We supply drive components to builders of robot arms, exoskeletons and legged robots, who fit frameless motors into their own joints.
We need the wound stator of such a motor, to suit a magnet rotor that we already stock.

1. Volume is 5,000 a year. Aim for a works cost of 60 euros, with tooling spread over three years.
2. The rotor is 57 mm over 28 magnets of N48SH, each 3 mm thick and 16 mm long. It must slide in from either end of a stator already fixed in its joint.
3. Customers' drives run on 24 to 48 V and give 13.6 A continuous and 38.6 A peak, both rms. At these currents we need 1.6 N m and 4.4 N m.
4. Free speed is 4,368 rpm at 48 V.
5. Winding loss at 13.6 A is at most 40 W, cold. Joints have no fan.
6. Cogging stays under 20 mN m, as arms are guided by hand.
7. Length over everything is at most 26 mm, and mass at most 460 g without leads.
8. Housings are bored for a 104 mm stator, which is glued in. Its outside must hold 0.05 mm either way. A shoulder may bear on the outermost 1 mm of either end face.
9. Some housings add 3 mm pins against turning, at 90 degrees on a 104.6 mm circle.
10. The drives need three on-off rotor position signals, 120 electrical degrees apart and right within 10, on a 5 V supply. Customers won't adjust them.
11. Leads have bare ends and leave together over the rim at one end: 16 AWG for the phases, 30 AWG for the signals. A pull on them must not reach their joints.
12. The insulation withstands 1,000 V to the core for two seconds.
13. Surrounding air is at -20 to 50 °C.

---

**What the rotor and the drive settle**

Twenty-eight magnets make 14 pole pairs, so the field in the steel alternates at 4,368 / 60 × 14 = 1,020 Hz. That calls for thin sheet.

Speed and torque pull against each other. To spin free at 4,368 rpm on 48 V, the winding may give at most 48 / 4.368 = 11.0 V peak between leads per 1,000 rpm. Torque per ampere rises with that same voltage, and magnets 60 K warmer lose about 7% of both.

The reaction torque is a small load. A peak of 5 N m at 52 mm radius is 96 N, over a glued seat of π × 104 × 12.95 = 4,230 mm², or 0.02 MPa.

**Choices that shape the ring**

| Choice | Taken | Weighed against | Why that loses |
|---|---|---|---|
| Slots for 28 poles | 24: winding factor 0.933, 168 cogging steps a turn | 21: 0.866 and 84 steps | less torque per ampere, coarser cogging |
| Stack length | 12.95 mm | 16 mm, as long as the magnets | some 75 g more steel gives about 490 g; length passes 26 mm; no magnet stands out for sensing |
| Core | closed ring | 24 separate teeth | fuller slots, but 24 joints in a 3 mm yoke that must stay round |
| Coils | 65 turns of one wire, pairs in parallel | 16 turns of four strands, eight coils in series | nearly the same copper, but a thicker bundle through a 1.9 mm slot opening |
| Connections | narrow ring board and a separate sensor board | one board from bore to rim | about 4,800 mm² of heavy-copper board instead of 2,400 mm² |

**Steel where the flux is**

The bore is 58 mm, which leaves 0.5 mm of air gap. Each tooth widens from 3.6 mm at its neck to 5.6 mm at its root, because at peak current the stray flux across the slot adds up toward the root. A tooth's flux splits two ways in the yoke, so 3 mm of yoke suits half of 5.6 mm. The four pin grooves stand behind teeth, where the flux parts and the steel is least needed. A groove of 3 mm would give a pin of full size no play, so they are 3.4 mm across and 1.4 mm deep, which leaves (3.4 - 3) / 2 = 0.2 mm all round. Of that I allow 0.05 mm for the die and 0.05 mm for stack and glue gap, so a pin may stand 0.1 mm out of place. The coat ends 0.1 mm short of the grooves.

Sheet of 0.35 mm keeps eddy loss in hand; 0.5 mm would double it, as (0.5 / 0.35)² = 2.0. A stator takes 37 sheets, so the year takes 185,000. If a laser-cut sheet cost only 0.50 euro, the set would use 18.50 of the 60 euros. The cost aim therefore decides for a progressive die.

**Twelve wires, all alike**

One wire winds two neighbouring teeth in opposite senses, 65 turns on each. Twelve such pairs fill the ring, four in parallel between each two leads, in delta. All pairs are the same, and no joint lies in a slot.

A pair takes 5.3 m of 0.4 mm copper, or 0.72 ohm, so four in parallel have 0.18 ohm. At 13.6 A a branch carries 13.6 / √3 = 7.85 A, and the loss is 3 × 7.85² × 0.18 = 33 W. Wire of 0.35 mm would lose 44 W and fail. Wire of 0.5 mm would add 40 g and use up nearly all the mass allowed.

I estimate 10.9 V per 1,000 rpm, 1.72 N m continuous and 4.73 N m peak, with cold magnets. On 48 V that is 4,400 rpm. Sixty-eight turns would give 11.4 V per 1,000 rpm and only 4,210 rpm, about 4% short, and the free speed is a need. The price of 65 is that torque with warm magnets falls to 1.6 N m continuous and 4.4 N m peak, both without margin.

Fused epoxy, 0.25 mm thick, insulates slots and end faces, so there are no bobbins to buy. An aramid arch astride each tooth root backs the coil's outermost turns.

**Twenty-four ends into three leads**

The wire ends stand straight out of the slots at the rear. A moulded carrier sits on the yoke and guides each through a funnel into its hole in the phase board. The board's underside is 3.2 mm behind the steel, 0.8 mm clear of the coil heads. Each phase has a copper layer of its own, with laminate between phases. The ends are soldered on the open top, away from the turns.

The three phase leads lie flat on a tab, laced to the board by their jackets, with silicone over the joints. The five sensor leads are held the same way and cross the rim beside them.

**Timing from the slots themselves**

The magnets stand 3 mm out at the rear, and three Hall latches read them there. The latches sit 30 degrees apart, which is 420 electrical degrees, or 60 past a full cycle; turning the middle one round makes the signals 120 apart.

Three keys on the carrier enter slot openings 1.95 mm wide, with about 0.11 mm of play a side. That is worth 3 electrical degrees. The sensor board's pegs add 1, and the latches' legs in their holes up to 3.

**Materials and processes**

| Piece | Material | Process | What it asks of the shape |
|---|---|---|---|
| Lamination | M270-35A with bonding varnish | progressive die; stack baked, ground outside | one flat profile |
| Coat | epoxy powder | fused on the masked stack | rounded shoe corners |
| Arch | aramid paper, 0.75 mm | steel-rule die | open at one end, to go astride |
| Coil pair | enamelled copper | wound in place | a lane for the needle |
| Carrier | PPS, 40% glass | injection moulded | 1 degree of draft, one parting plane |
| Phase board | FR4, four layers of 3 oz copper | etched, routed | notches for three pegs |
| Hall board | FR4, two layers | etched, routed | holes for two pegs |

Latches, leads, lacing tape and silicone are bought.

**Building it**

Stack, bake and grind the core; mask and coat it. Fit the arches from the front and wind the pairs. Bond on the carrier, then varnish and bake. The phase board, with its leads already fixed, goes on next and takes the 24 ends. The Hall board follows.

The carrier fits in any of twelve positions, which are electrically the same because the pairs are. A fixture sets one that puts the leads right for the grooves. Nothing can be taken apart afterwards, so a failed stator is replaced whole.

**Check against the brief**

| Need | Verdict |
|---|---|
| 60 euros at 5,000 a year | not costed, which must be done before release, with tooling spread over 15,000 stators; the die, the identical pairs, the coat without bobbins and the narrow board serve it |
| 1.6 and 4.4 N m | to be tested; estimated 1.72 and 4.73 cold, 1.6 and 4.4 with warm magnets, which is no margin; at what magnet temperature these torques are needed is to be asked of the buyer |
| 4,368 rpm free | to be tested; 48 / 10.9 gives 4,400 rpm with cold magnets, less than 1% to spare |
| 40 W | met: 34 W cold, with board and leads |
| Cogging | to be tested |
| 26 mm | met: 2.4 + 12.95 + 7.9 = 23.2 mm |
| 460 g | met by estimate: 411 g |
| Seat and shoulder | met: 0.03 mm either way, and 1.5 mm of bare rim; where the leads cross, a rear shoulder may be at most 4.4 mm high, which the buyer has yet to confirm |
| Pins | not shown yet: 0.2 mm free all round allows pins up to 0.1 mm out of place by the sum above, but the tolerances of housing bore and pins are needed; the fit is to be tested |
| Rotor from either end | met: the bare bore is the narrowest place, and rear parts stand at least 0.25 mm back from it |
| Signals within 10 degrees | to be tested; play adds up to 7, and the latches' switching points, still to be worked out, come on top; 5 V is met, as they take 4.5 to 24 V |
| Leads | sizes and exit met, ends without connectors; pull to be tested |
| 1,000 V | to be tested |
| -20 to 50 °C | to be tested at continuous torque |

Weak spots: copper fills only about a sixth of each slot. There is no temperature sensor, so the drive must guard the winding; whether customers' drives can is still an open question to the buyer. The latches overlap the magnets by only about 1.1 mm in length, so their switching needs an early test.

Next to be done, and all three hold up the release:

1. Wind a sample with 65 turns, measure its free speed with cold magnets and its torque with warm ones, and set the final count by both. By the estimates 66 turns already miss the free speed, at 4,340 rpm, and 64 the warm torque, so a shortfall needs the buyer's answer on drive voltage or current.
2. Try 3 mm pins in a ground stack of laser-cut sheets before the die is ordered.
3. Cost the stator, with its share of the tooling, against the 60 euros.

design.py (build123d, millimetres) builds the pieces and their assembly, and ends with product, the parts list, where each made piece names the folder of its shop programs. Its other words: bodies: what moves as one, the first standing still; joins: how the copies of a body hold; joints: a tree, each at 0 in the pose drawn; cables: drawn only; order: each copy with the way it comes from, and how far; stands: false if it is held, hung or bolted down; mounted: what a wall, door or bench holds; part_of: the larger machine; in_place: wound, tied or threaded where it sits; yearly: how many are made in a year; spec: the ratings, loads, sizes and flows of such a product; tolerances: datums, sizes and fits that matter, by piece.

FILE: design.py
"""Its magnet rotor is a loose ring for the joint's shaft, and isn't drawn; housing, bearings and drive belong to that joint.
Core and coils are drawn about the motor's axis Z, with the front at +Z and the first tooth along +X."""
import math

from build123d import *


# Core
CORE_D = 104  # ground seat, bonded into the joint's housing
BORE_D = 58  # 0.5 of air gap to the rotor of 57
SLOT_D = 98  # over the slot bottoms
TEETH = 24
TOOTH_ANGLE = 360 / TEETH
SHEET, SHEETS = 0.35, 37  # sheet gauge
STACK = SHEET * SHEETS
FACE = STACK / 2
NECK_W, ROOT_W = 3.6, 5.6  # the tooth widens to its root, where the slot's stray flux adds at peak current
SHOE_W, SHOE_LIP, SHOE_T = 5.2, 0.4, 0.65  # width; depth behind the bore at the lips and at the neck
NECK_AT = BORE_D / 2 + SHOE_T
TAPER = (ROOT_W - NECK_W) / (SLOT_D / 2 - NECK_AT)
ROOT_R, SHOE_R = 0.5, 0.3
GROOVES, GROOVE_D, GROOVE_DEPTH = 4, 3.4, 1.4  # 0.2 free all round 3 mm pins against turning, on a circle of 104.6
GROOVE_AT = CORE_D / 2 - GROOVE_DEPTH + GROOVE_D / 2

# Epoxy insulation on both faces and in the slots; seat, rims and bore stay bare
COAT, COAT_D = 0.25, 101  # ends short of the grooves
COAT_BORE_D = BORE_D + 0.1

# Coils: one wire runs round two neighbouring teeth, in opposite senses; it is drawn over its enamel
COPPER_D, WIRE_D = 0.4, 0.45
FILM = 0.02  # varnish, resin or solder between two pieces
LAY = 0.48  # from wire to wire, and from layer to layer
BOW, BEARS_AT = 0.4, 25  # how much wider a layer bends than the corner under it, and where it bears, in degrees from the flank
COIL_TO = 47.5  # the first turn, at the yoke
# Layer, close turns and the crossing turns after them: the layers pile up toward the yoke; all coils lie alike
COURSES = [(0, 36, 0), (1, 0, 1), (1, 4, 1), (1, 2, 1), (1, 3, 1), (1, 2, 1), (1, 7, 0), (2, 4, 2)]
CROSSING_ANGLE = 14
TURNS = sum(close + crossing for _, close, crossing in COURSES)
# The wire's ends stand out of the slots on the rear; their two radii let the carrier go on in the right slots only
START_AT, FINISH_AT, TAIL_R = 44.9, 46.5, 0.8
START_DEPTH, CROSSING_DEPTH, FINISH_DEPTH = 3, 1.8, 1  # where the wire turns, inside the slot's rear end
# Phase of each tooth, twice round; a small letter is a coil of the other sense
WINDING, FIRST_TOOTH = "AabBCcaABbcC" * 2, 1
DELTA = {"A": "U", "a": "V", "B": "V", "b": "W", "C": "W", "c": "U"}  # the phase that takes the wire's end before such a tooth

# Arch between coil and yoke
ARCH_T, ARCH_W, ARCH_H, ARCH_R = 0.75, 8.8, 8.5, 3.2  # ARCH_H: from the middle of the stack
ARCH_AT = COIL_TO + WIRE_D / 2 + FILM
ARCH_GAP, ARCH_THROAT = ROOT_W + 2 * COAT + 0.1, FACE + COAT + FILM
ARCH_CORNER = 0.5

# Board carrier, on the rear; levels are measured from the rear face
HOOP_IN, HOOP_OUT, SEAT_LEVEL, PARTING_LEVEL, DRAFT = 48.1, 49.9, COAT + FILM, 1.8, 1
LUG_W, LUG_R, FUNNEL_MOUTH, FUNNEL_THROAT = 3.4, 0.8, 1.8, 0.8  # leads each wire end into its eye
FEET, FOOT_ANGLE, FOOT_W, FOOT_IN = 6, 37.5, 2.5, 47.1
FOOT_OUT = SLOT_D / 2 - COAT - 0.1  # the feet centre the carrier on the slot bottoms
FIN_W, KEY_IN, KEY_TIP, KEY_ROOT = 1.8, 29.25, 30.3, 32.2  # the keys clock it in slot openings of 1.95
KEY_DEPTH, LEAD_IN = 2, 0.3  # of keys and feet
PEG_D, PEG_HOLE, HALL_PEG_AT = 1.5, 1.6, 38.5
RING_PEG_AT, RING_PEG_ANGLES = (HOOP_IN + HOOP_OUT) / 2, (90, 195, 315)  # uneven, so that the phase board fits one way

# Phase board: a ring of four layers that closes the delta, with a tab for the leads
RING_IN, RING_OUT, RING_T, RING_LEVEL = 41, 48.8, 1.2, 3.2
END_HOLE, END_LEVEL = 0.7, RING_LEVEL + RING_T + 0.6
LEAD_ANGLE, TAB_IN, TAB_SPAN = 240, 33, 30
LAND_AT, LAND_PITCH, LAND_HOLE = 35.2, 2.9, 1.7
LEAD_D, SENSOR_LEAD_D = 2.4, 0.8  # 16 and 30 AWG thin-wall silicone wire

# Hall board
BOARD_ANGLE, BOARD_SPAN = 322.5, 72
BOARD_IN, BOARD_OUT, BOARD_T, BOARD_CORNER = BORE_D / 2 + 0.4, 40.5, 1, 1  # clear of a rotor that slides along the teeth
BOARD_LEVEL = 5.3
HALL_AT, HALL_STEP = 30.6, 2 * TOOTH_ANGLE  # 60 electrical degrees; the middle latch is turned round
HALL_W, HALL_T, HALL_H, HALL_STAND = 4.1, 1.6, 3, 0.4  # flat TO-92 case
HALL_PITCH, HALL_LEG, HALL_HOLE = 1.27, 0.4, 0.75
EYES, EYE_AT, EYE_ANGLE, EYE_PITCH, EYE_HOLE = 5, 35, 7.5, 1.8, 0.6  # for the sensor leads

# The leads lie flat on their boards, laced down by their jackets; a bead of silicone covers the joints
LACE_W, LACE_T, LACE_SLOT_W, LACE_SLOT_L, LACE_SQUEEZE = 2, 0.5, 1, 3, 0.1  # squeeze: a share of the lead's diameter
PHASE_LACE_AT, SENSOR_LACE_AT = 6.6, (8.2, 0.8)  # along the leads from their joints, and toward the bore
ANCHOR_L, RELIEF_L, BEAD_WALL = 4.5, 2, 0.8

SENSOR_EXIT_ANGLE, SENSOR_EXIT_SLANT = 252, 55  # where the sensor leads cross the rim, beside the phase leads
PHASE_LEADS_AT, SENSOR_LEADS_AT, LEAD_HEADING, LEAD_END = (-38, 24), (-30, 26), 135, 30


def polar(radius, angle, z=0):
    return Vector(radius, 0, z).rotate(Axis.Z, angle)


def tooth_width(x):
    return NECK_W + TAPER * (x - NECK_AT)


def tooth_outline():
    """One tooth along +X, running on into the bore and into the yoke."""
    bore, end = BORE_D / 2, SLOT_D / 2 + 1
    half = [(bore - 1, SHOE_W / 2), (bore + SHOE_LIP, SHOE_W / 2), (bore + SHOE_T, NECK_W / 2), (end, tooth_width(end) / 2)]
    with BuildSketch() as tooth:
        Polygon(*[(x, -y) for x, y in half], *half[::-1], align=None)
        fillet(tooth.vertices().filter_by_position(Axis.X, bore, bore + 1), SHOE_R)
    return tooth.sketch


def core_outline():
    """Yoke and teeth, before the bore and the grooves are cut."""
    tooth = tooth_outline()
    with BuildSketch() as core:
        Circle(CORE_D / 2)
        Circle(SLOT_D / 2, mode=Mode.SUBTRACT)
        with PolarLocations(0, TEETH):
            add(tooth)
        fillet([v for v in core.vertices() if abs(Vector(v).length - SLOT_D / 2) < 0.01], ROOT_R)
    return core.sketch


def make_lamination():
    outline = core_outline()
    with BuildPart() as lamination:
        with BuildSketch():
            add(outline)
            Circle(BORE_D / 2, mode=Mode.SUBTRACT)
            with PolarLocations(GROOVE_AT, GROOVES):
                Circle(GROOVE_D / 2, mode=Mode.SUBTRACT)
        extrude(amount=SHEET)
    return lamination.part


def make_epoxy_coat():
    tooth, steel = tooth_outline(), core_outline()
    with BuildPart() as coated_tooth:
        extrude(tooth, FACE, both=True)
        offset(amount=COAT)
    with BuildPart() as coat:
        with BuildSketch(Plane.XZ), Locations((SLOT_D / 2 - COAT, 0)):
            RectangleRounded((COAT_D - SLOT_D) / 2 + COAT, STACK + 2 * COAT, COAT, align=(Align.MIN, Align.CENTER))
        revolve(axis=Axis.Z)
        with PolarLocations(0, TEETH):
            add(coated_tooth.part)
        Cylinder(COAT_BORE_D / 2, 2 * STACK, mode=Mode.SUBTRACT)
        extrude(steel, FACE, both=True, mode=Mode.SUBTRACT)
    return coat.part


def make_arch():
    """Drawn flat, its crown toward +Y; the legs run down both slots to the rear face."""
    with BuildPart() as arch:
        with BuildSketch() as outline:
            with Locations((0, -FACE)):
                Rectangle(ARCH_W, FACE + ARCH_H, align=(Align.CENTER, Align.MIN))
                fillet(outline.vertices().group_by(Axis.Y)[-1], ARCH_R)
                Rectangle(ARCH_GAP, FACE + ARCH_THROAT, align=(Align.CENTER, Align.MIN), mode=Mode.SUBTRACT)
            ends, _, throat, _ = outline.vertices().group_by(Axis.Y)
            fillet(ends + throat, ARCH_CORNER)
        extrude(amount=ARCH_T)
    return arch.part


def turn_section(x, layer):
    """A turn's centre line: its half width, its half length and its corner radius. Each layer bears on the corners of the one below."""
    bow = (layer + 1) * BOW
    bend, bears = COAT + FILM + WIRE_D / 2 + layer * LAY + bow, polar(bow, BEARS_AT)
    return tooth_width(x) / 2 + bend - bears.X, FACE + bend - bears.Y, bend


def corner(point, radius=TAIL_R, step=0):
    """A bend of the wire: where the straight before it would end, where the straight after it would begin, and its radius."""
    return Vector(point), Vector(point) + Vector(step, 0), radius


def coil_corners():
    """One coil in winding order. Each turn goes straight over the rear; on the front it steps aside by one wire, or crosses at a slant."""
    corners, x, below = [], COIL_TO, 0
    for layer, close, crossing in COURSES:
        way = 1 if layer % 2 else -1
        slant = way * math.tan(math.radians(CROSSING_ANGLE))
        for turn in range(close + crossing):
            (first, rear, rear_bend), (second, front, bend) = turn_section(x, below), turn_section(x, layer)
            pitch, step = (way * LAY, way * LAY / 2) if turn < close else (2 * second * slant / (1 - slant * TAPER / 2), 0)
            third = turn_section(x + pitch, layer)[0]
            corners += [corner((x, first, -rear), rear_bend), corner((x, -second, -rear), rear_bend),
                        corner((x, -second, front), bend, step), corner((x + pitch - step, third, front), bend, step)]
            x, below = x + pitch, layer
    # The last pass stands off the coil, so that the wire can leave along the slot
    (_, before, _), (last, _, bend) = corners[-2:]
    return [*corners[:-1], corner(last + (last - before).normalized() * LAY / 2, bend)]


def on_next_tooth(point):
    return Vector(point.X, -point.Y, point.Z).rotate(Axis.Z, TOOTH_ANGLE)


def pair_corners():
    """From the start, round the tooth on +X, across the slot to the next tooth, round that the other way, and to the finish."""
    coil, slot = coil_corners(), TOOTH_ANGLE / 2
    flank, last, eye = coil[0][0].Y, coil[-1][1], polar(START_AT, -slot)
    enters, crosses, leaves, ends = (depth - FACE for depth in (START_DEPTH, CROSSING_DEPTH, FINISH_DEPTH, -END_LEVEL))
    start = [(eye.X, eye.Y, ends), (eye.X, eye.Y, enters), (COIL_TO, eye.Y, enters), (COIL_TO, -flank, enters)]
    other = on_next_tooth(last)  # the first coil's last pass, as the second tooth sees it
    crossing = [(other.X, other.Y, crosses), (COIL_TO, other.Y, crosses), (COIL_TO, flank, crosses)]
    finish = [(last.X, last.Y, leaves), polar(FINISH_AT, slot, -FACE), polar(FINISH_AT, slot, ends)]
    second = [*map(corner, crossing), *coil, *map(corner, finish)]
    return [*map(corner, start), *coil[2:], *[(on_next_tooth(a), on_next_tooth(b), radius) for a, b, radius in second]]


def pair_straights():
    """The wire's straight runs, each from point to point; between two runs lies a bend."""
    corners = pair_corners()
    ways = [(b[0] - a[1]).normalized() for a, b in zip(corners, corners[1:])]
    points = [corners[0][1]]
    for (arrives, leaves, radius), inward, onward in zip(corners[1:], ways, ways[1:]):
        reach = radius * math.tan(math.radians(inward.get_angle(onward)) / 2)
        points += [arrives - inward * reach, leaves + onward * reach]
    points.append(corners[-1][0])
    return list(zip(points[::2], points[1::2]))


def pair_path():
    """A bend that moves aside is two arcs."""
    runs = pair_straights()
    edges = [Edge.make_line(*runs[0])]
    for (a, b), (c, d), (arrives, leaves, radius) in zip(runs, runs[1:], pair_corners()[1:]):
        inward, onward, aside = (b - a).normalized(), (d - c).normalized(), (leaves - arrives).length
        if aside:
            middle = (b + c + (inward - onward) * (math.sqrt(2 * radius**2 + aside**2 / 2) - radius)) / 2
            edges.append(Edge.make_tangent_arc(b, inward, middle))
            b, inward = middle, edges[-1] % 1
        edges += [Edge.make_tangent_arc(b, inward, c), Edge.make_line(c, d)]
    return edges


def make_wire_coil_pair():
    path = Wire(pair_path())
    with BuildPart() as pair:
        with BuildSketch(Plane(path @ 0, z_dir=path % 0)):
            Circle(WIRE_D / 2)
        sweep(path=path)
    return pair.part


# Each wire end's radius, angle and phase: a start in the slot before a pair, a finish in the slot within it
WIRE_ENDS = [((START_AT, FINISH_AT)[n % 2], (FIRST_TOOTH + n - 0.5) * TOOTH_ANGLE, DELTA[letter]) for n, letter in enumerate(WINDING)]
FIN_ANGLES = [BOARD_ANGLE + k * HALL_STEP for k in (-1, 0, 1)]


def at_level(level):
    """A plane of the carrier, whose origin lies on the core's rear face."""
    return Plane.XY.offset(-level)


def prong(width, inner, outer, root):
    """Reaches from the carrier into a slot on +X, between two radii, with draft and a lead-in; at the carrier it runs out to root."""
    lean = (PARTING_LEVEL + KEY_DEPTH) * math.tan(math.radians(DRAFT))
    with BuildPart() as part:
        for level, end, less in ((PARTING_LEVEL, root, 0), (2 * LEAD_IN - KEY_DEPTH, outer, lean), (-KEY_DEPTH, outer, lean + LEAD_IN / 2)):
            with BuildSketch(at_level(level)), Locations(((inner + end) / 2, 0)):
                Rectangle(end - inner - 2 * less, width - 2 * less)
        loft(ruled=True)
    return part.part


def funnels():
    with BuildPart() as cones:
        with Locations(*[polar(radius, angle, -RING_LEVEL) for radius, angle, _ in WIRE_ENDS]):
            Cone(FUNNEL_THROAT / 2, FUNNEL_MOUTH / 2, RING_LEVEL - PARTING_LEVEL, align=(Align.CENTER, Align.CENTER, Align.MIN))
    return cones.part


def make_board_carrier():
    """A hoop on the yoke. Its lugs hold the wire ends and bear the phase board; its three fins bear the Hall board and its latches."""
    forward, rearward = (0, 0, 1), (0, 0, -1)
    foot, key, cones = prong(FOOT_W, FOOT_IN, FOOT_OUT, FOOT_OUT), prong(FIN_W, KEY_IN, KEY_TIP, KEY_ROOT), funnels()
    fin_in = HALL_AT + HALL_T / 2 + 0.1
    pegs = [*[(polar(RING_PEG_AT, angle), RING_LEVEL, RING_T) for angle in RING_PEG_ANGLES],
            *[(polar(HALL_PEG_AT, angle), BOARD_LEVEL, BOARD_T) for angle in FIN_ANGLES[::2]]]
    with BuildPart() as carrier:
        # Hoop
        with BuildSketch(at_level(PARTING_LEVEL)) as hoop:
            Circle(HOOP_OUT)
            Circle(HOOP_IN, mode=Mode.SUBTRACT)
        extrude(amount=PARTING_LEVEL - SEAT_LEVEL, dir=forward, taper=DRAFT)
        # Lugs, and the fins' necks under the phase board, with their roots rounded
        with BuildSketch(at_level(PARTING_LEVEL)) as lugs:
            add(hoop.sketch_local)
            for radius, angle, _ in WIRE_ENDS:
                with Locations(Rot(Z=angle) * Pos(radius, 0)):
                    Circle(LUG_W / 2)
                    Rectangle(RING_PEG_AT - radius, LUG_W, align=(Align.MIN, Align.CENTER))
            with Locations(*[Rot(Z=angle) * Pos(fin_in, 0) for angle in FIN_ANGLES]):
                Rectangle(FINISH_AT - fin_in, FIN_W, align=(Align.MIN, Align.CENTER))
            roots = [v for v in lugs.vertices(Select.LAST) if Vector(v).length > BOARD_OUT]
            fillet(roots + [v for v in lugs.vertices() if abs(Vector(v).length - HOOP_IN) < 0.01], LUG_R)
        extrude(amount=RING_LEVEL - PARTING_LEVEL, dir=rearward, taper=DRAFT)
        # Fins
        with BuildSketch(at_level(PARTING_LEVEL)), Locations(*[Rot(Z=angle) * Pos(fin_in, 0) for angle in FIN_ANGLES]):
            Rectangle(BOARD_OUT - fin_in, FIN_W, align=(Align.MIN, Align.CENTER))
        extrude(amount=BOARD_LEVEL - PARTING_LEVEL, dir=rearward, taper=DRAFT)
        # Keys, feet and pegs
        with Locations(*[Rot(Z=angle) for angle in FIN_ANGLES]):
            add(key)
        with PolarLocations(0, FEET, FOOT_ANGLE):
            add(foot)
        for place, level, height in pegs:
            with BuildSketch(at_level(level)), Locations(place):
                Circle(PEG_D / 2)
            extrude(amount=height, dir=rearward)
            chamfer(carrier.edges(Select.LAST).sort_by(Axis.Z)[0], LEAD_IN)
        add(cones, mode=Mode.SUBTRACT)
    return carrier.part


def sector(inner, outer, span, corner):
    with BuildSketch() as outline:
        with BuildLine():
            arcs = [CenterArc((0, 0), radius, -span / 2, span) for radius in (inner, outer)]
            for end in (0, 1):
                Line(arcs[0] @ end, arcs[1] @ end)
        make_face()
        fillet(outline.vertices(), corner)
    return outline.sketch


def lace_slots(place, count, diameter):
    """The two slots beside a row of leads that runs along the place's +X."""
    return [place * Pos(0, way * (count * diameter + LACE_SLOT_W) / 2) for way in (-1, 1)]


# On the phase board, whose +X is the way of the leads; each lead runs along its place's +X
END_PLACES = [Pos(polar(radius, LEAD_ANGLE - angle)) for radius, angle, _ in WIRE_ENDS]
LAND_PLACES = [Pos(LAND_AT, k * LAND_PITCH) for k in (-1, 0, 1)]
PHASE_LACE = Pos(LAND_AT + PHASE_LACE_AT, 0)


def ring_outline():
    tab = sector(TAB_IN, RING_OUT - 1, TAB_SPAN, BOARD_CORNER)
    with BuildSketch() as outline:
        Circle(RING_OUT)
        Circle(RING_IN, mode=Mode.SUBTRACT)
        add(tab)
        fillet([v for v in outline.vertices() if abs(Vector(v).length - RING_IN) < 0.01], 2 * BOARD_CORNER)
        with Locations(*[polar(RING_PEG_AT, LEAD_ANGLE - angle) for angle in RING_PEG_ANGLES]):
            Circle(PEG_HOLE / 2, mode=Mode.SUBTRACT)
        with Locations(*lace_slots(PHASE_LACE, len(LAND_PLACES), LEAD_D)):
            SlotOverall(LACE_SLOT_L, LACE_SLOT_W, mode=Mode.SUBTRACT)
    return outline.sketch


def make_phase_board():
    outline = ring_outline()
    with BuildPart() as board:
        with BuildSketch():
            add(outline)
            with Locations(*END_PLACES):
                Circle(END_HOLE / 2, mode=Mode.SUBTRACT)
            with Locations(*LAND_PLACES):
                Circle(LAND_HOLE / 2, mode=Mode.SUBTRACT)
        extrude(amount=RING_T, dir=(0, 0, 1))
    return board.part


# On the Hall board: the three latches, each with its face toward its own -X, the row of eyes and the holes for the pegs
HALL_PLACES = [Rot(Z=k * HALL_STEP) * Pos(HALL_AT, 0) * Rot(Z=0 if k else 180) for k in (-1, 0, 1)]
EYE_ROW = Rot(Z=EYE_ANGLE) * Pos(EYE_AT, 0) * Rot(Z=90)
EYE_PLACES = [EYE_ROW * Pos(0, (EYES // 2 - k) * EYE_PITCH) for k in range(EYES)]
SENSOR_LACE = EYE_ROW * Pos(*SENSOR_LACE_AT)
PEG_PLACES = [Pos(polar(HALL_PEG_AT, way * HALL_STEP)) for way in (-1, 1)]


def board_outline():
    arc = sector(BOARD_IN, BOARD_OUT, BOARD_SPAN, BOARD_CORNER)
    with BuildSketch() as outline:
        add(arc)
        with Locations(*lace_slots(SENSOR_LACE, EYES, SENSOR_LEAD_D)):
            SlotOverall(LACE_SLOT_L, LACE_SLOT_W, mode=Mode.SUBTRACT)
    return outline.sketch


def make_hall_board():
    outline = board_outline()
    with BuildPart() as board:
        with BuildSketch():
            add(outline)
            with Locations(*HALL_PLACES), GridLocations(0, HALL_PITCH, 1, 3):
                Circle(HALL_HOLE / 2, mode=Mode.SUBTRACT)
            with Locations(*EYE_PLACES):
                Circle(EYE_HOLE / 2, mode=Mode.SUBTRACT)
            with Locations(*PEG_PLACES):
                Circle(PEG_HOLE / 2, mode=Mode.SUBTRACT)
        extrude(amount=BOARD_T, dir=(0, 0, 1))
    return board.part


def make_hall_latch():
    """Hangs under the board, its legs through it."""
    with BuildPart() as latch:
        with BuildSketch(Plane.XY.offset(-HALL_STAND)) as case:
            Rectangle(HALL_T, HALL_W)
            chamfer(case.vertices().group_by(Axis.X)[0], HALL_T / 2)
        extrude(amount=-HALL_H)
        with BuildSketch(Plane.XY.offset(-HALL_STAND)), GridLocations(0, HALL_PITCH, 1, 3):
            Rectangle(HALL_LEG, HALL_LEG)
        extrude(amount=HALL_STAND + BOARD_T + 0.6)
    return latch.part


def lacing(count, diameter, board):
    """Three turns of tape through both slots, drawn tight into the jackets of a row of leads; the knot is left off"""
    width, height = count * diameter + 2 * FILM, FILM + board + diameter * (1 - LACE_SQUEEZE)
    with BuildPart() as tape:
        with BuildSketch(Plane.YZ) as loop:
            with Locations((0, -FILM)):
                Rectangle(width, height, align=(Align.CENTER, Align.MIN))
            fillet(loop.vertices().group_by(Axis.Y)[-1], diameter / 2)
            inside = loop.face()
            offset(amount=LACE_T)
            add(inside, mode=Mode.SUBTRACT)
        extrude(amount=LACE_W / 2, both=True)
    return tape.part


def make_phase_lacing():
    return lacing(len(LAND_PLACES), LEAD_D, RING_T)


def make_sensor_lacing():
    return lacing(EYES, SENSOR_LEAD_D, BOARD_T)


def bead(count, pitch, diameter, length):
    """Covers a row of solder joints, and bonds to the jackets of the leads, which run along +X."""
    back = diameter / 2 + BEAD_WALL / 2
    with BuildPart() as cover:
        with BuildSketch(), Locations(((length - back) / 2, 0)):
            RectangleRounded(length + back, (count - 1) * pitch + diameter + 2 * BEAD_WALL, 1.5 * BEAD_WALL)
        extrude(amount=diameter + BEAD_WALL)
        fillet(cover.edges().group_by(Axis.Z)[-1], BEAD_WALL * 0.75)
        with BuildSketch(Plane.YZ), GridLocations(pitch, 0, count, 1):
            SlotOverall(2 * (diameter + FILM), diameter + 2 * FILM, rotation=90)
        extrude(amount=length, mode=Mode.SUBTRACT)
    return cover.part


def make_lead_anchor():
    return bead(len(LAND_PLACES), LAND_PITCH, LEAD_D, ANCHOR_L)


def make_strain_relief():
    return bead(EYES, EYE_PITCH, SENSOR_LEAD_D, RELIEF_L)


STATOR = Pos(0, 0, CORE_D / 2) * Rot(90, 0, 0)
TOOTH_PLACES = [STATOR * Rot(Z=tooth * TOOTH_ANGLE) for tooth in range(TEETH)]
PAIRS = range(FIRST_TOOTH, TEETH, 2)


def behind(angle, level):
    """A board's place, at a level from the rear face, its top rearward."""
    return STATOR * Rot(Z=angle) * Pos(Z=-FACE - level) * Rot(180, 0, 0)


RING, BOARD = behind(LEAD_ANGLE, RING_LEVEL), behind(BOARD_ANGLE, BOARD_LEVEL)
RING_TOP, BOARD_TOP = RING * Pos(Z=RING_T), BOARD * Pos(Z=BOARD_T)


def lead(places, diameter, colour):
    """A lead that lies on these places, along the +X of each."""
    way = [Axis((place * Pos(Z=diameter / 2)).position, Plane(place).x_dir) for place in places]
    return {"d": diameter, "finish": f"{colour} rubber", "through": [["stator", list(axis.position), list(axis.direction)] for axis in way]}


def on_floor(where, across):
    end = Pos(*where) * Rot(Z=LEAD_HEADING) * Pos(0, across)
    return [end, end * Pos(X=LEAD_END)]


def phase_lead(lane, colour):
    """From its land through the lacing, and straight out over the rim."""
    laced, rim = PHASE_LACE * Pos(0, lane * LEAD_D), Pos(RING_OUT, lane * LEAD_D)
    on_board = [RING_TOP * place for place in (LAND_PLACES[lane + 1], laced, rim)]
    return lead([*on_board, *on_floor(PHASE_LEADS_AT, lane * (LEAD_D + 0.2))], LEAD_D, colour)


def sensor_lead(eye, colour):
    """From its eye through the lacing, and over the phase board to the phase leads."""
    lane = EYES // 2 - eye
    laced = SENSOR_LACE * Pos(0, lane * SENSOR_LEAD_D)
    on_board = [BOARD_TOP * place for place in (EYE_PLACES[eye], EYE_PLACES[eye] * Pos(X=RELIEF_L), laced)]
    rim = BOARD_TOP * Rot(Z=BOARD_ANGLE - SENSOR_EXIT_ANGLE) * Pos(RING_OUT, 0, SENSOR_LEAD_D) * Rot(Z=SENSOR_EXIT_SLANT) * Pos(0, lane * SENSOR_LEAD_D)
    return lead([*on_board, rim, *on_floor(SENSOR_LEADS_AT, lane * (SENSOR_LEAD_D + 0.2))], SENSOR_LEAD_D, colour)


if __name__ == "__main__":
    lamination, arch, pair, latch = make_lamination(), make_arch(), make_wire_coil_pair(), make_hall_latch()
    assembly = Compound(children=[
        *[STATOR * Pos(Z=k * SHEET - FACE) * lamination for k in range(SHEETS)],  # Lamination
        STATOR * make_epoxy_coat(),  # Epoxy coat-1
        *[place * Location(Plane.YZ.offset(ARCH_AT)) * arch for place in TOOTH_PLACES],  # Arch
        *[TOOTH_PLACES[tooth] * pair for tooth in PAIRS],  # Wire coil pair
        STATOR * Pos(Z=-FACE) * make_board_carrier(),  # Board carrier-1
        RING * make_phase_board(),  # Phase board-1
        RING * PHASE_LACE * make_phase_lacing(),  # Phase lacing-1
        RING_TOP * LAND_PLACES[1] * make_lead_anchor(),  # Lead anchor-1
        BOARD * make_hall_board(),  # Hall board-1
        *[BOARD * place * latch for place in HALL_PLACES],  # Hall latch
        BOARD * SENSOR_LACE * make_sensor_lacing(),  # Sensor lacing-1
        BOARD_TOP * EYE_ROW * make_strain_relief(),  # Strain relief-1
    ])


def copies(piece, count):
    return [f"{piece}-{k + 1}" for k in range(count)]


LAMINATIONS, ARCHES = copies("Lamination", SHEETS), copies("Arch", TEETH)
COILS, LATCHES = copies("Wire coil pair", len(PAIRS)), copies("Hall latch", 3)
FRONT, REAR = [0, -1, 0], [0, 1, 0]
SILICONE = {"bought": "RTV silicone adhesive, neutral cure, non-sag, 200 C", "material": "silicone", "finish": "#2b2622 rubber"}
TAPE = {"bought": "aramid lacing cord, flat braid 2 mm, 260 C", "material": "aramid cord", "finish": "#f0d283 fabric"}

product = {
    "name": "Wound stator of a frameless robot joint motor, 104 mm, 24 slots",
    "yearly": 5000,
    "part_of": "robot joint with a frameless torque motor",
    "stands": False,
    "mounted": LAMINATIONS,
    "pieces": {
        "Lamination": {"folder": "lamination", "material": "electrical steel M270-35A", "finish": "steel"},
        "Epoxy coat": {"bought": "epoxy resin insulating powder, class H, fused on 0.25 thick", "material": "epoxy resin", "finish": "#86ad68 plastic", "grams": 9},
        "Arch": {"folder": "arch", "material": "aramid paper", "finish": "#f0d283 plastic"},  # calendered, class 220
        "Wire coil pair": {"folder": "wire_coil_pair", "material": "copper", "finish": "copper"},  # enamelled, class 200, with both ends tinned
        "Board carrier": {"folder": "board_carrier", "material": "PPS-GF40", "finish": "#8a5a36 plastic"},
        "Phase board": {"folder": "phase_board", "material": "FR4", "finish": "black"},
        "Phase lacing": {**TAPE, "grams": 0.05},
        "Lead anchor": {**SILICONE, "grams": 0.15},
        "Hall board": {"folder": "hall_board", "material": "FR4", "finish": "green"},
        "Hall latch": {"bought": "Hall latch SS41F, flat TO-92, 4.5 to 24 V, open collector", "material": "epoxy, tinned copper legs", "finish": "black plastic", "grams": 0.12},
        "Sensor lacing": {**TAPE, "grams": 0.03},
        "Strain relief": {**SILICONE, "grams": 0.05},
    },
    "bodies": {"stator": []},
    "joints": [],
    "joins": [
        *[[a, b, "glue"] for a, b in zip(LAMINATIONS, LAMINATIONS[1:])],  # bonding varnish on the strip
        *[["Epoxy coat-1", sheet, "glue"] for sheet in LAMINATIONS],
        *[[copy, "Epoxy coat-1", "glue"] for copy in ARCHES + COILS],  # impregnating varnish, which also fills the room between the turns
        *[["Board carrier-1", copy, "glue"] for copy in ("Epoxy coat-1", "Phase board-1", "Hall board-1")],  # epoxy for 180 C on seat, feet, keys, lugs and fins
        *[[coil, "Phase board-1", "solder"] for coil in COILS],
        *[[latch, "Hall board-1", "solder"] for latch in LATCHES],
        ["Phase lacing-1", "Phase board-1", "tie"],
        ["Lead anchor-1", "Phase board-1", "glue"],
        ["Sensor lacing-1", "Hall board-1", "tie"],
        ["Strain relief-1", "Hall board-1", "glue"],
    ],
    # Power rail: the joint's servo drive, 24 to 48 V, 13.6 A rated and 38.6 A peak, rms; it limits the heat, and cuts the torque on a stop.
    #   Three 16 AWG leads reach the lands of the phase board: U black, V yellow, W red.
    #   Each phase has a layer of 3 oz copper to itself, with laminate between; four coil pairs lie in parallel between each two.
    #   A pair has 130 turns, 5.3 m of 0.4 copper and 0.72 ohm; with board and leads, 0.12 ohm from lead to lead.
    #   The mating rotor has 28 magnets of N48SH, 3 thick and 16 long, flush with the front face and 3 past the rear one
    #   With it, cold: 10.9 V peak between leads at 1,000 rpm, 1.72 N m at rated current and 4.73 N m at peak.
    #   The 34 W of rated loss leave through varnish, coat, teeth and seat into the joint's housing.
    # Sensor rail: 5 V, 20 mA from the same drive, by 30 AWG leads to the Hall board: red supply, black ground.
    #   The latches answer to the drive's Hall inputs: U yellow, V green, W blue.
    #   Each stands on a key in the slot within a pair, beside the magnets' overhang, and switches as that pair's voltage passes zero.
    "cables": [
        *[phase_lead(lane, colour) for lane, colour in enumerate(("black", "yellow", "red"), -1)],
        *[sensor_lead(eye, colour) for eye, colour in enumerate(("green", "blue", "yellow", "red", "black"))],
    ],
    "order": [
        {"put": LAMINATIONS[:1]},
        *[{"put": [sheet], "from": FRONT, "travel": 20} for sheet in LAMINATIONS[1:]],
        {"put": ["Epoxy coat-1"], "in_place": "poured"},  # on the baked and ground stack, masked: sprayed as powder and fused
        {"put": ARCHES, "from": FRONT, "travel": 20},
        {"put": COILS, "in_place": "wound"},
        {"put": ["Board carrier-1"], "from": REAR, "travel": 12},  # then the winding is varnished and baked, its tinned ends capped
        {"group": "power", "steps": [
            {"put": ["Phase board-1"]}, {"put": ["Phase lacing-1"], "in_place": "tied"}, {"put": ["Lead anchor-1"], "in_place": "poured"}]},
        {"put": ["@power"], "from": REAR, "travel": 10},  # the 24 ends are soldered on its open top, and lacquered
        {"group": "sensor", "steps": [
            {"put": ["Hall board-1"]}, {"put": LATCHES, "from": FRONT, "travel": 8},
            {"put": ["Sensor lacing-1"], "in_place": "tied"}, {"put": ["Strain relief-1"], "in_place": "poured"}]},
        {"put": ["@sensor"], "from": REAR, "travel": 15},  # on its two pegs, which time it
    ],
    "tolerances": {"Lamination": {"general": "ISO 2768-mK", "features": [
        {"at": list(polar(CORE_D / 2, 45, SHEET / 2)), "size": [-0.03, 0.03]},
        {"at": list(polar(BORE_D / 2, 0, SHEET / 2)), "size": [-0.05, 0.05], "position": 0.1},
        {"at": list(polar(GROOVE_AT - GROOVE_D / 2, 0, SHEET / 2)), "size": [0, 0.1], "position": 0.1},
    ]}},
    "spec": {"grams": 411, "size": [CORE_D, 26, CORE_D], "volts": 48, "rpm": 4368, "celsius": [-20, 50]},
}
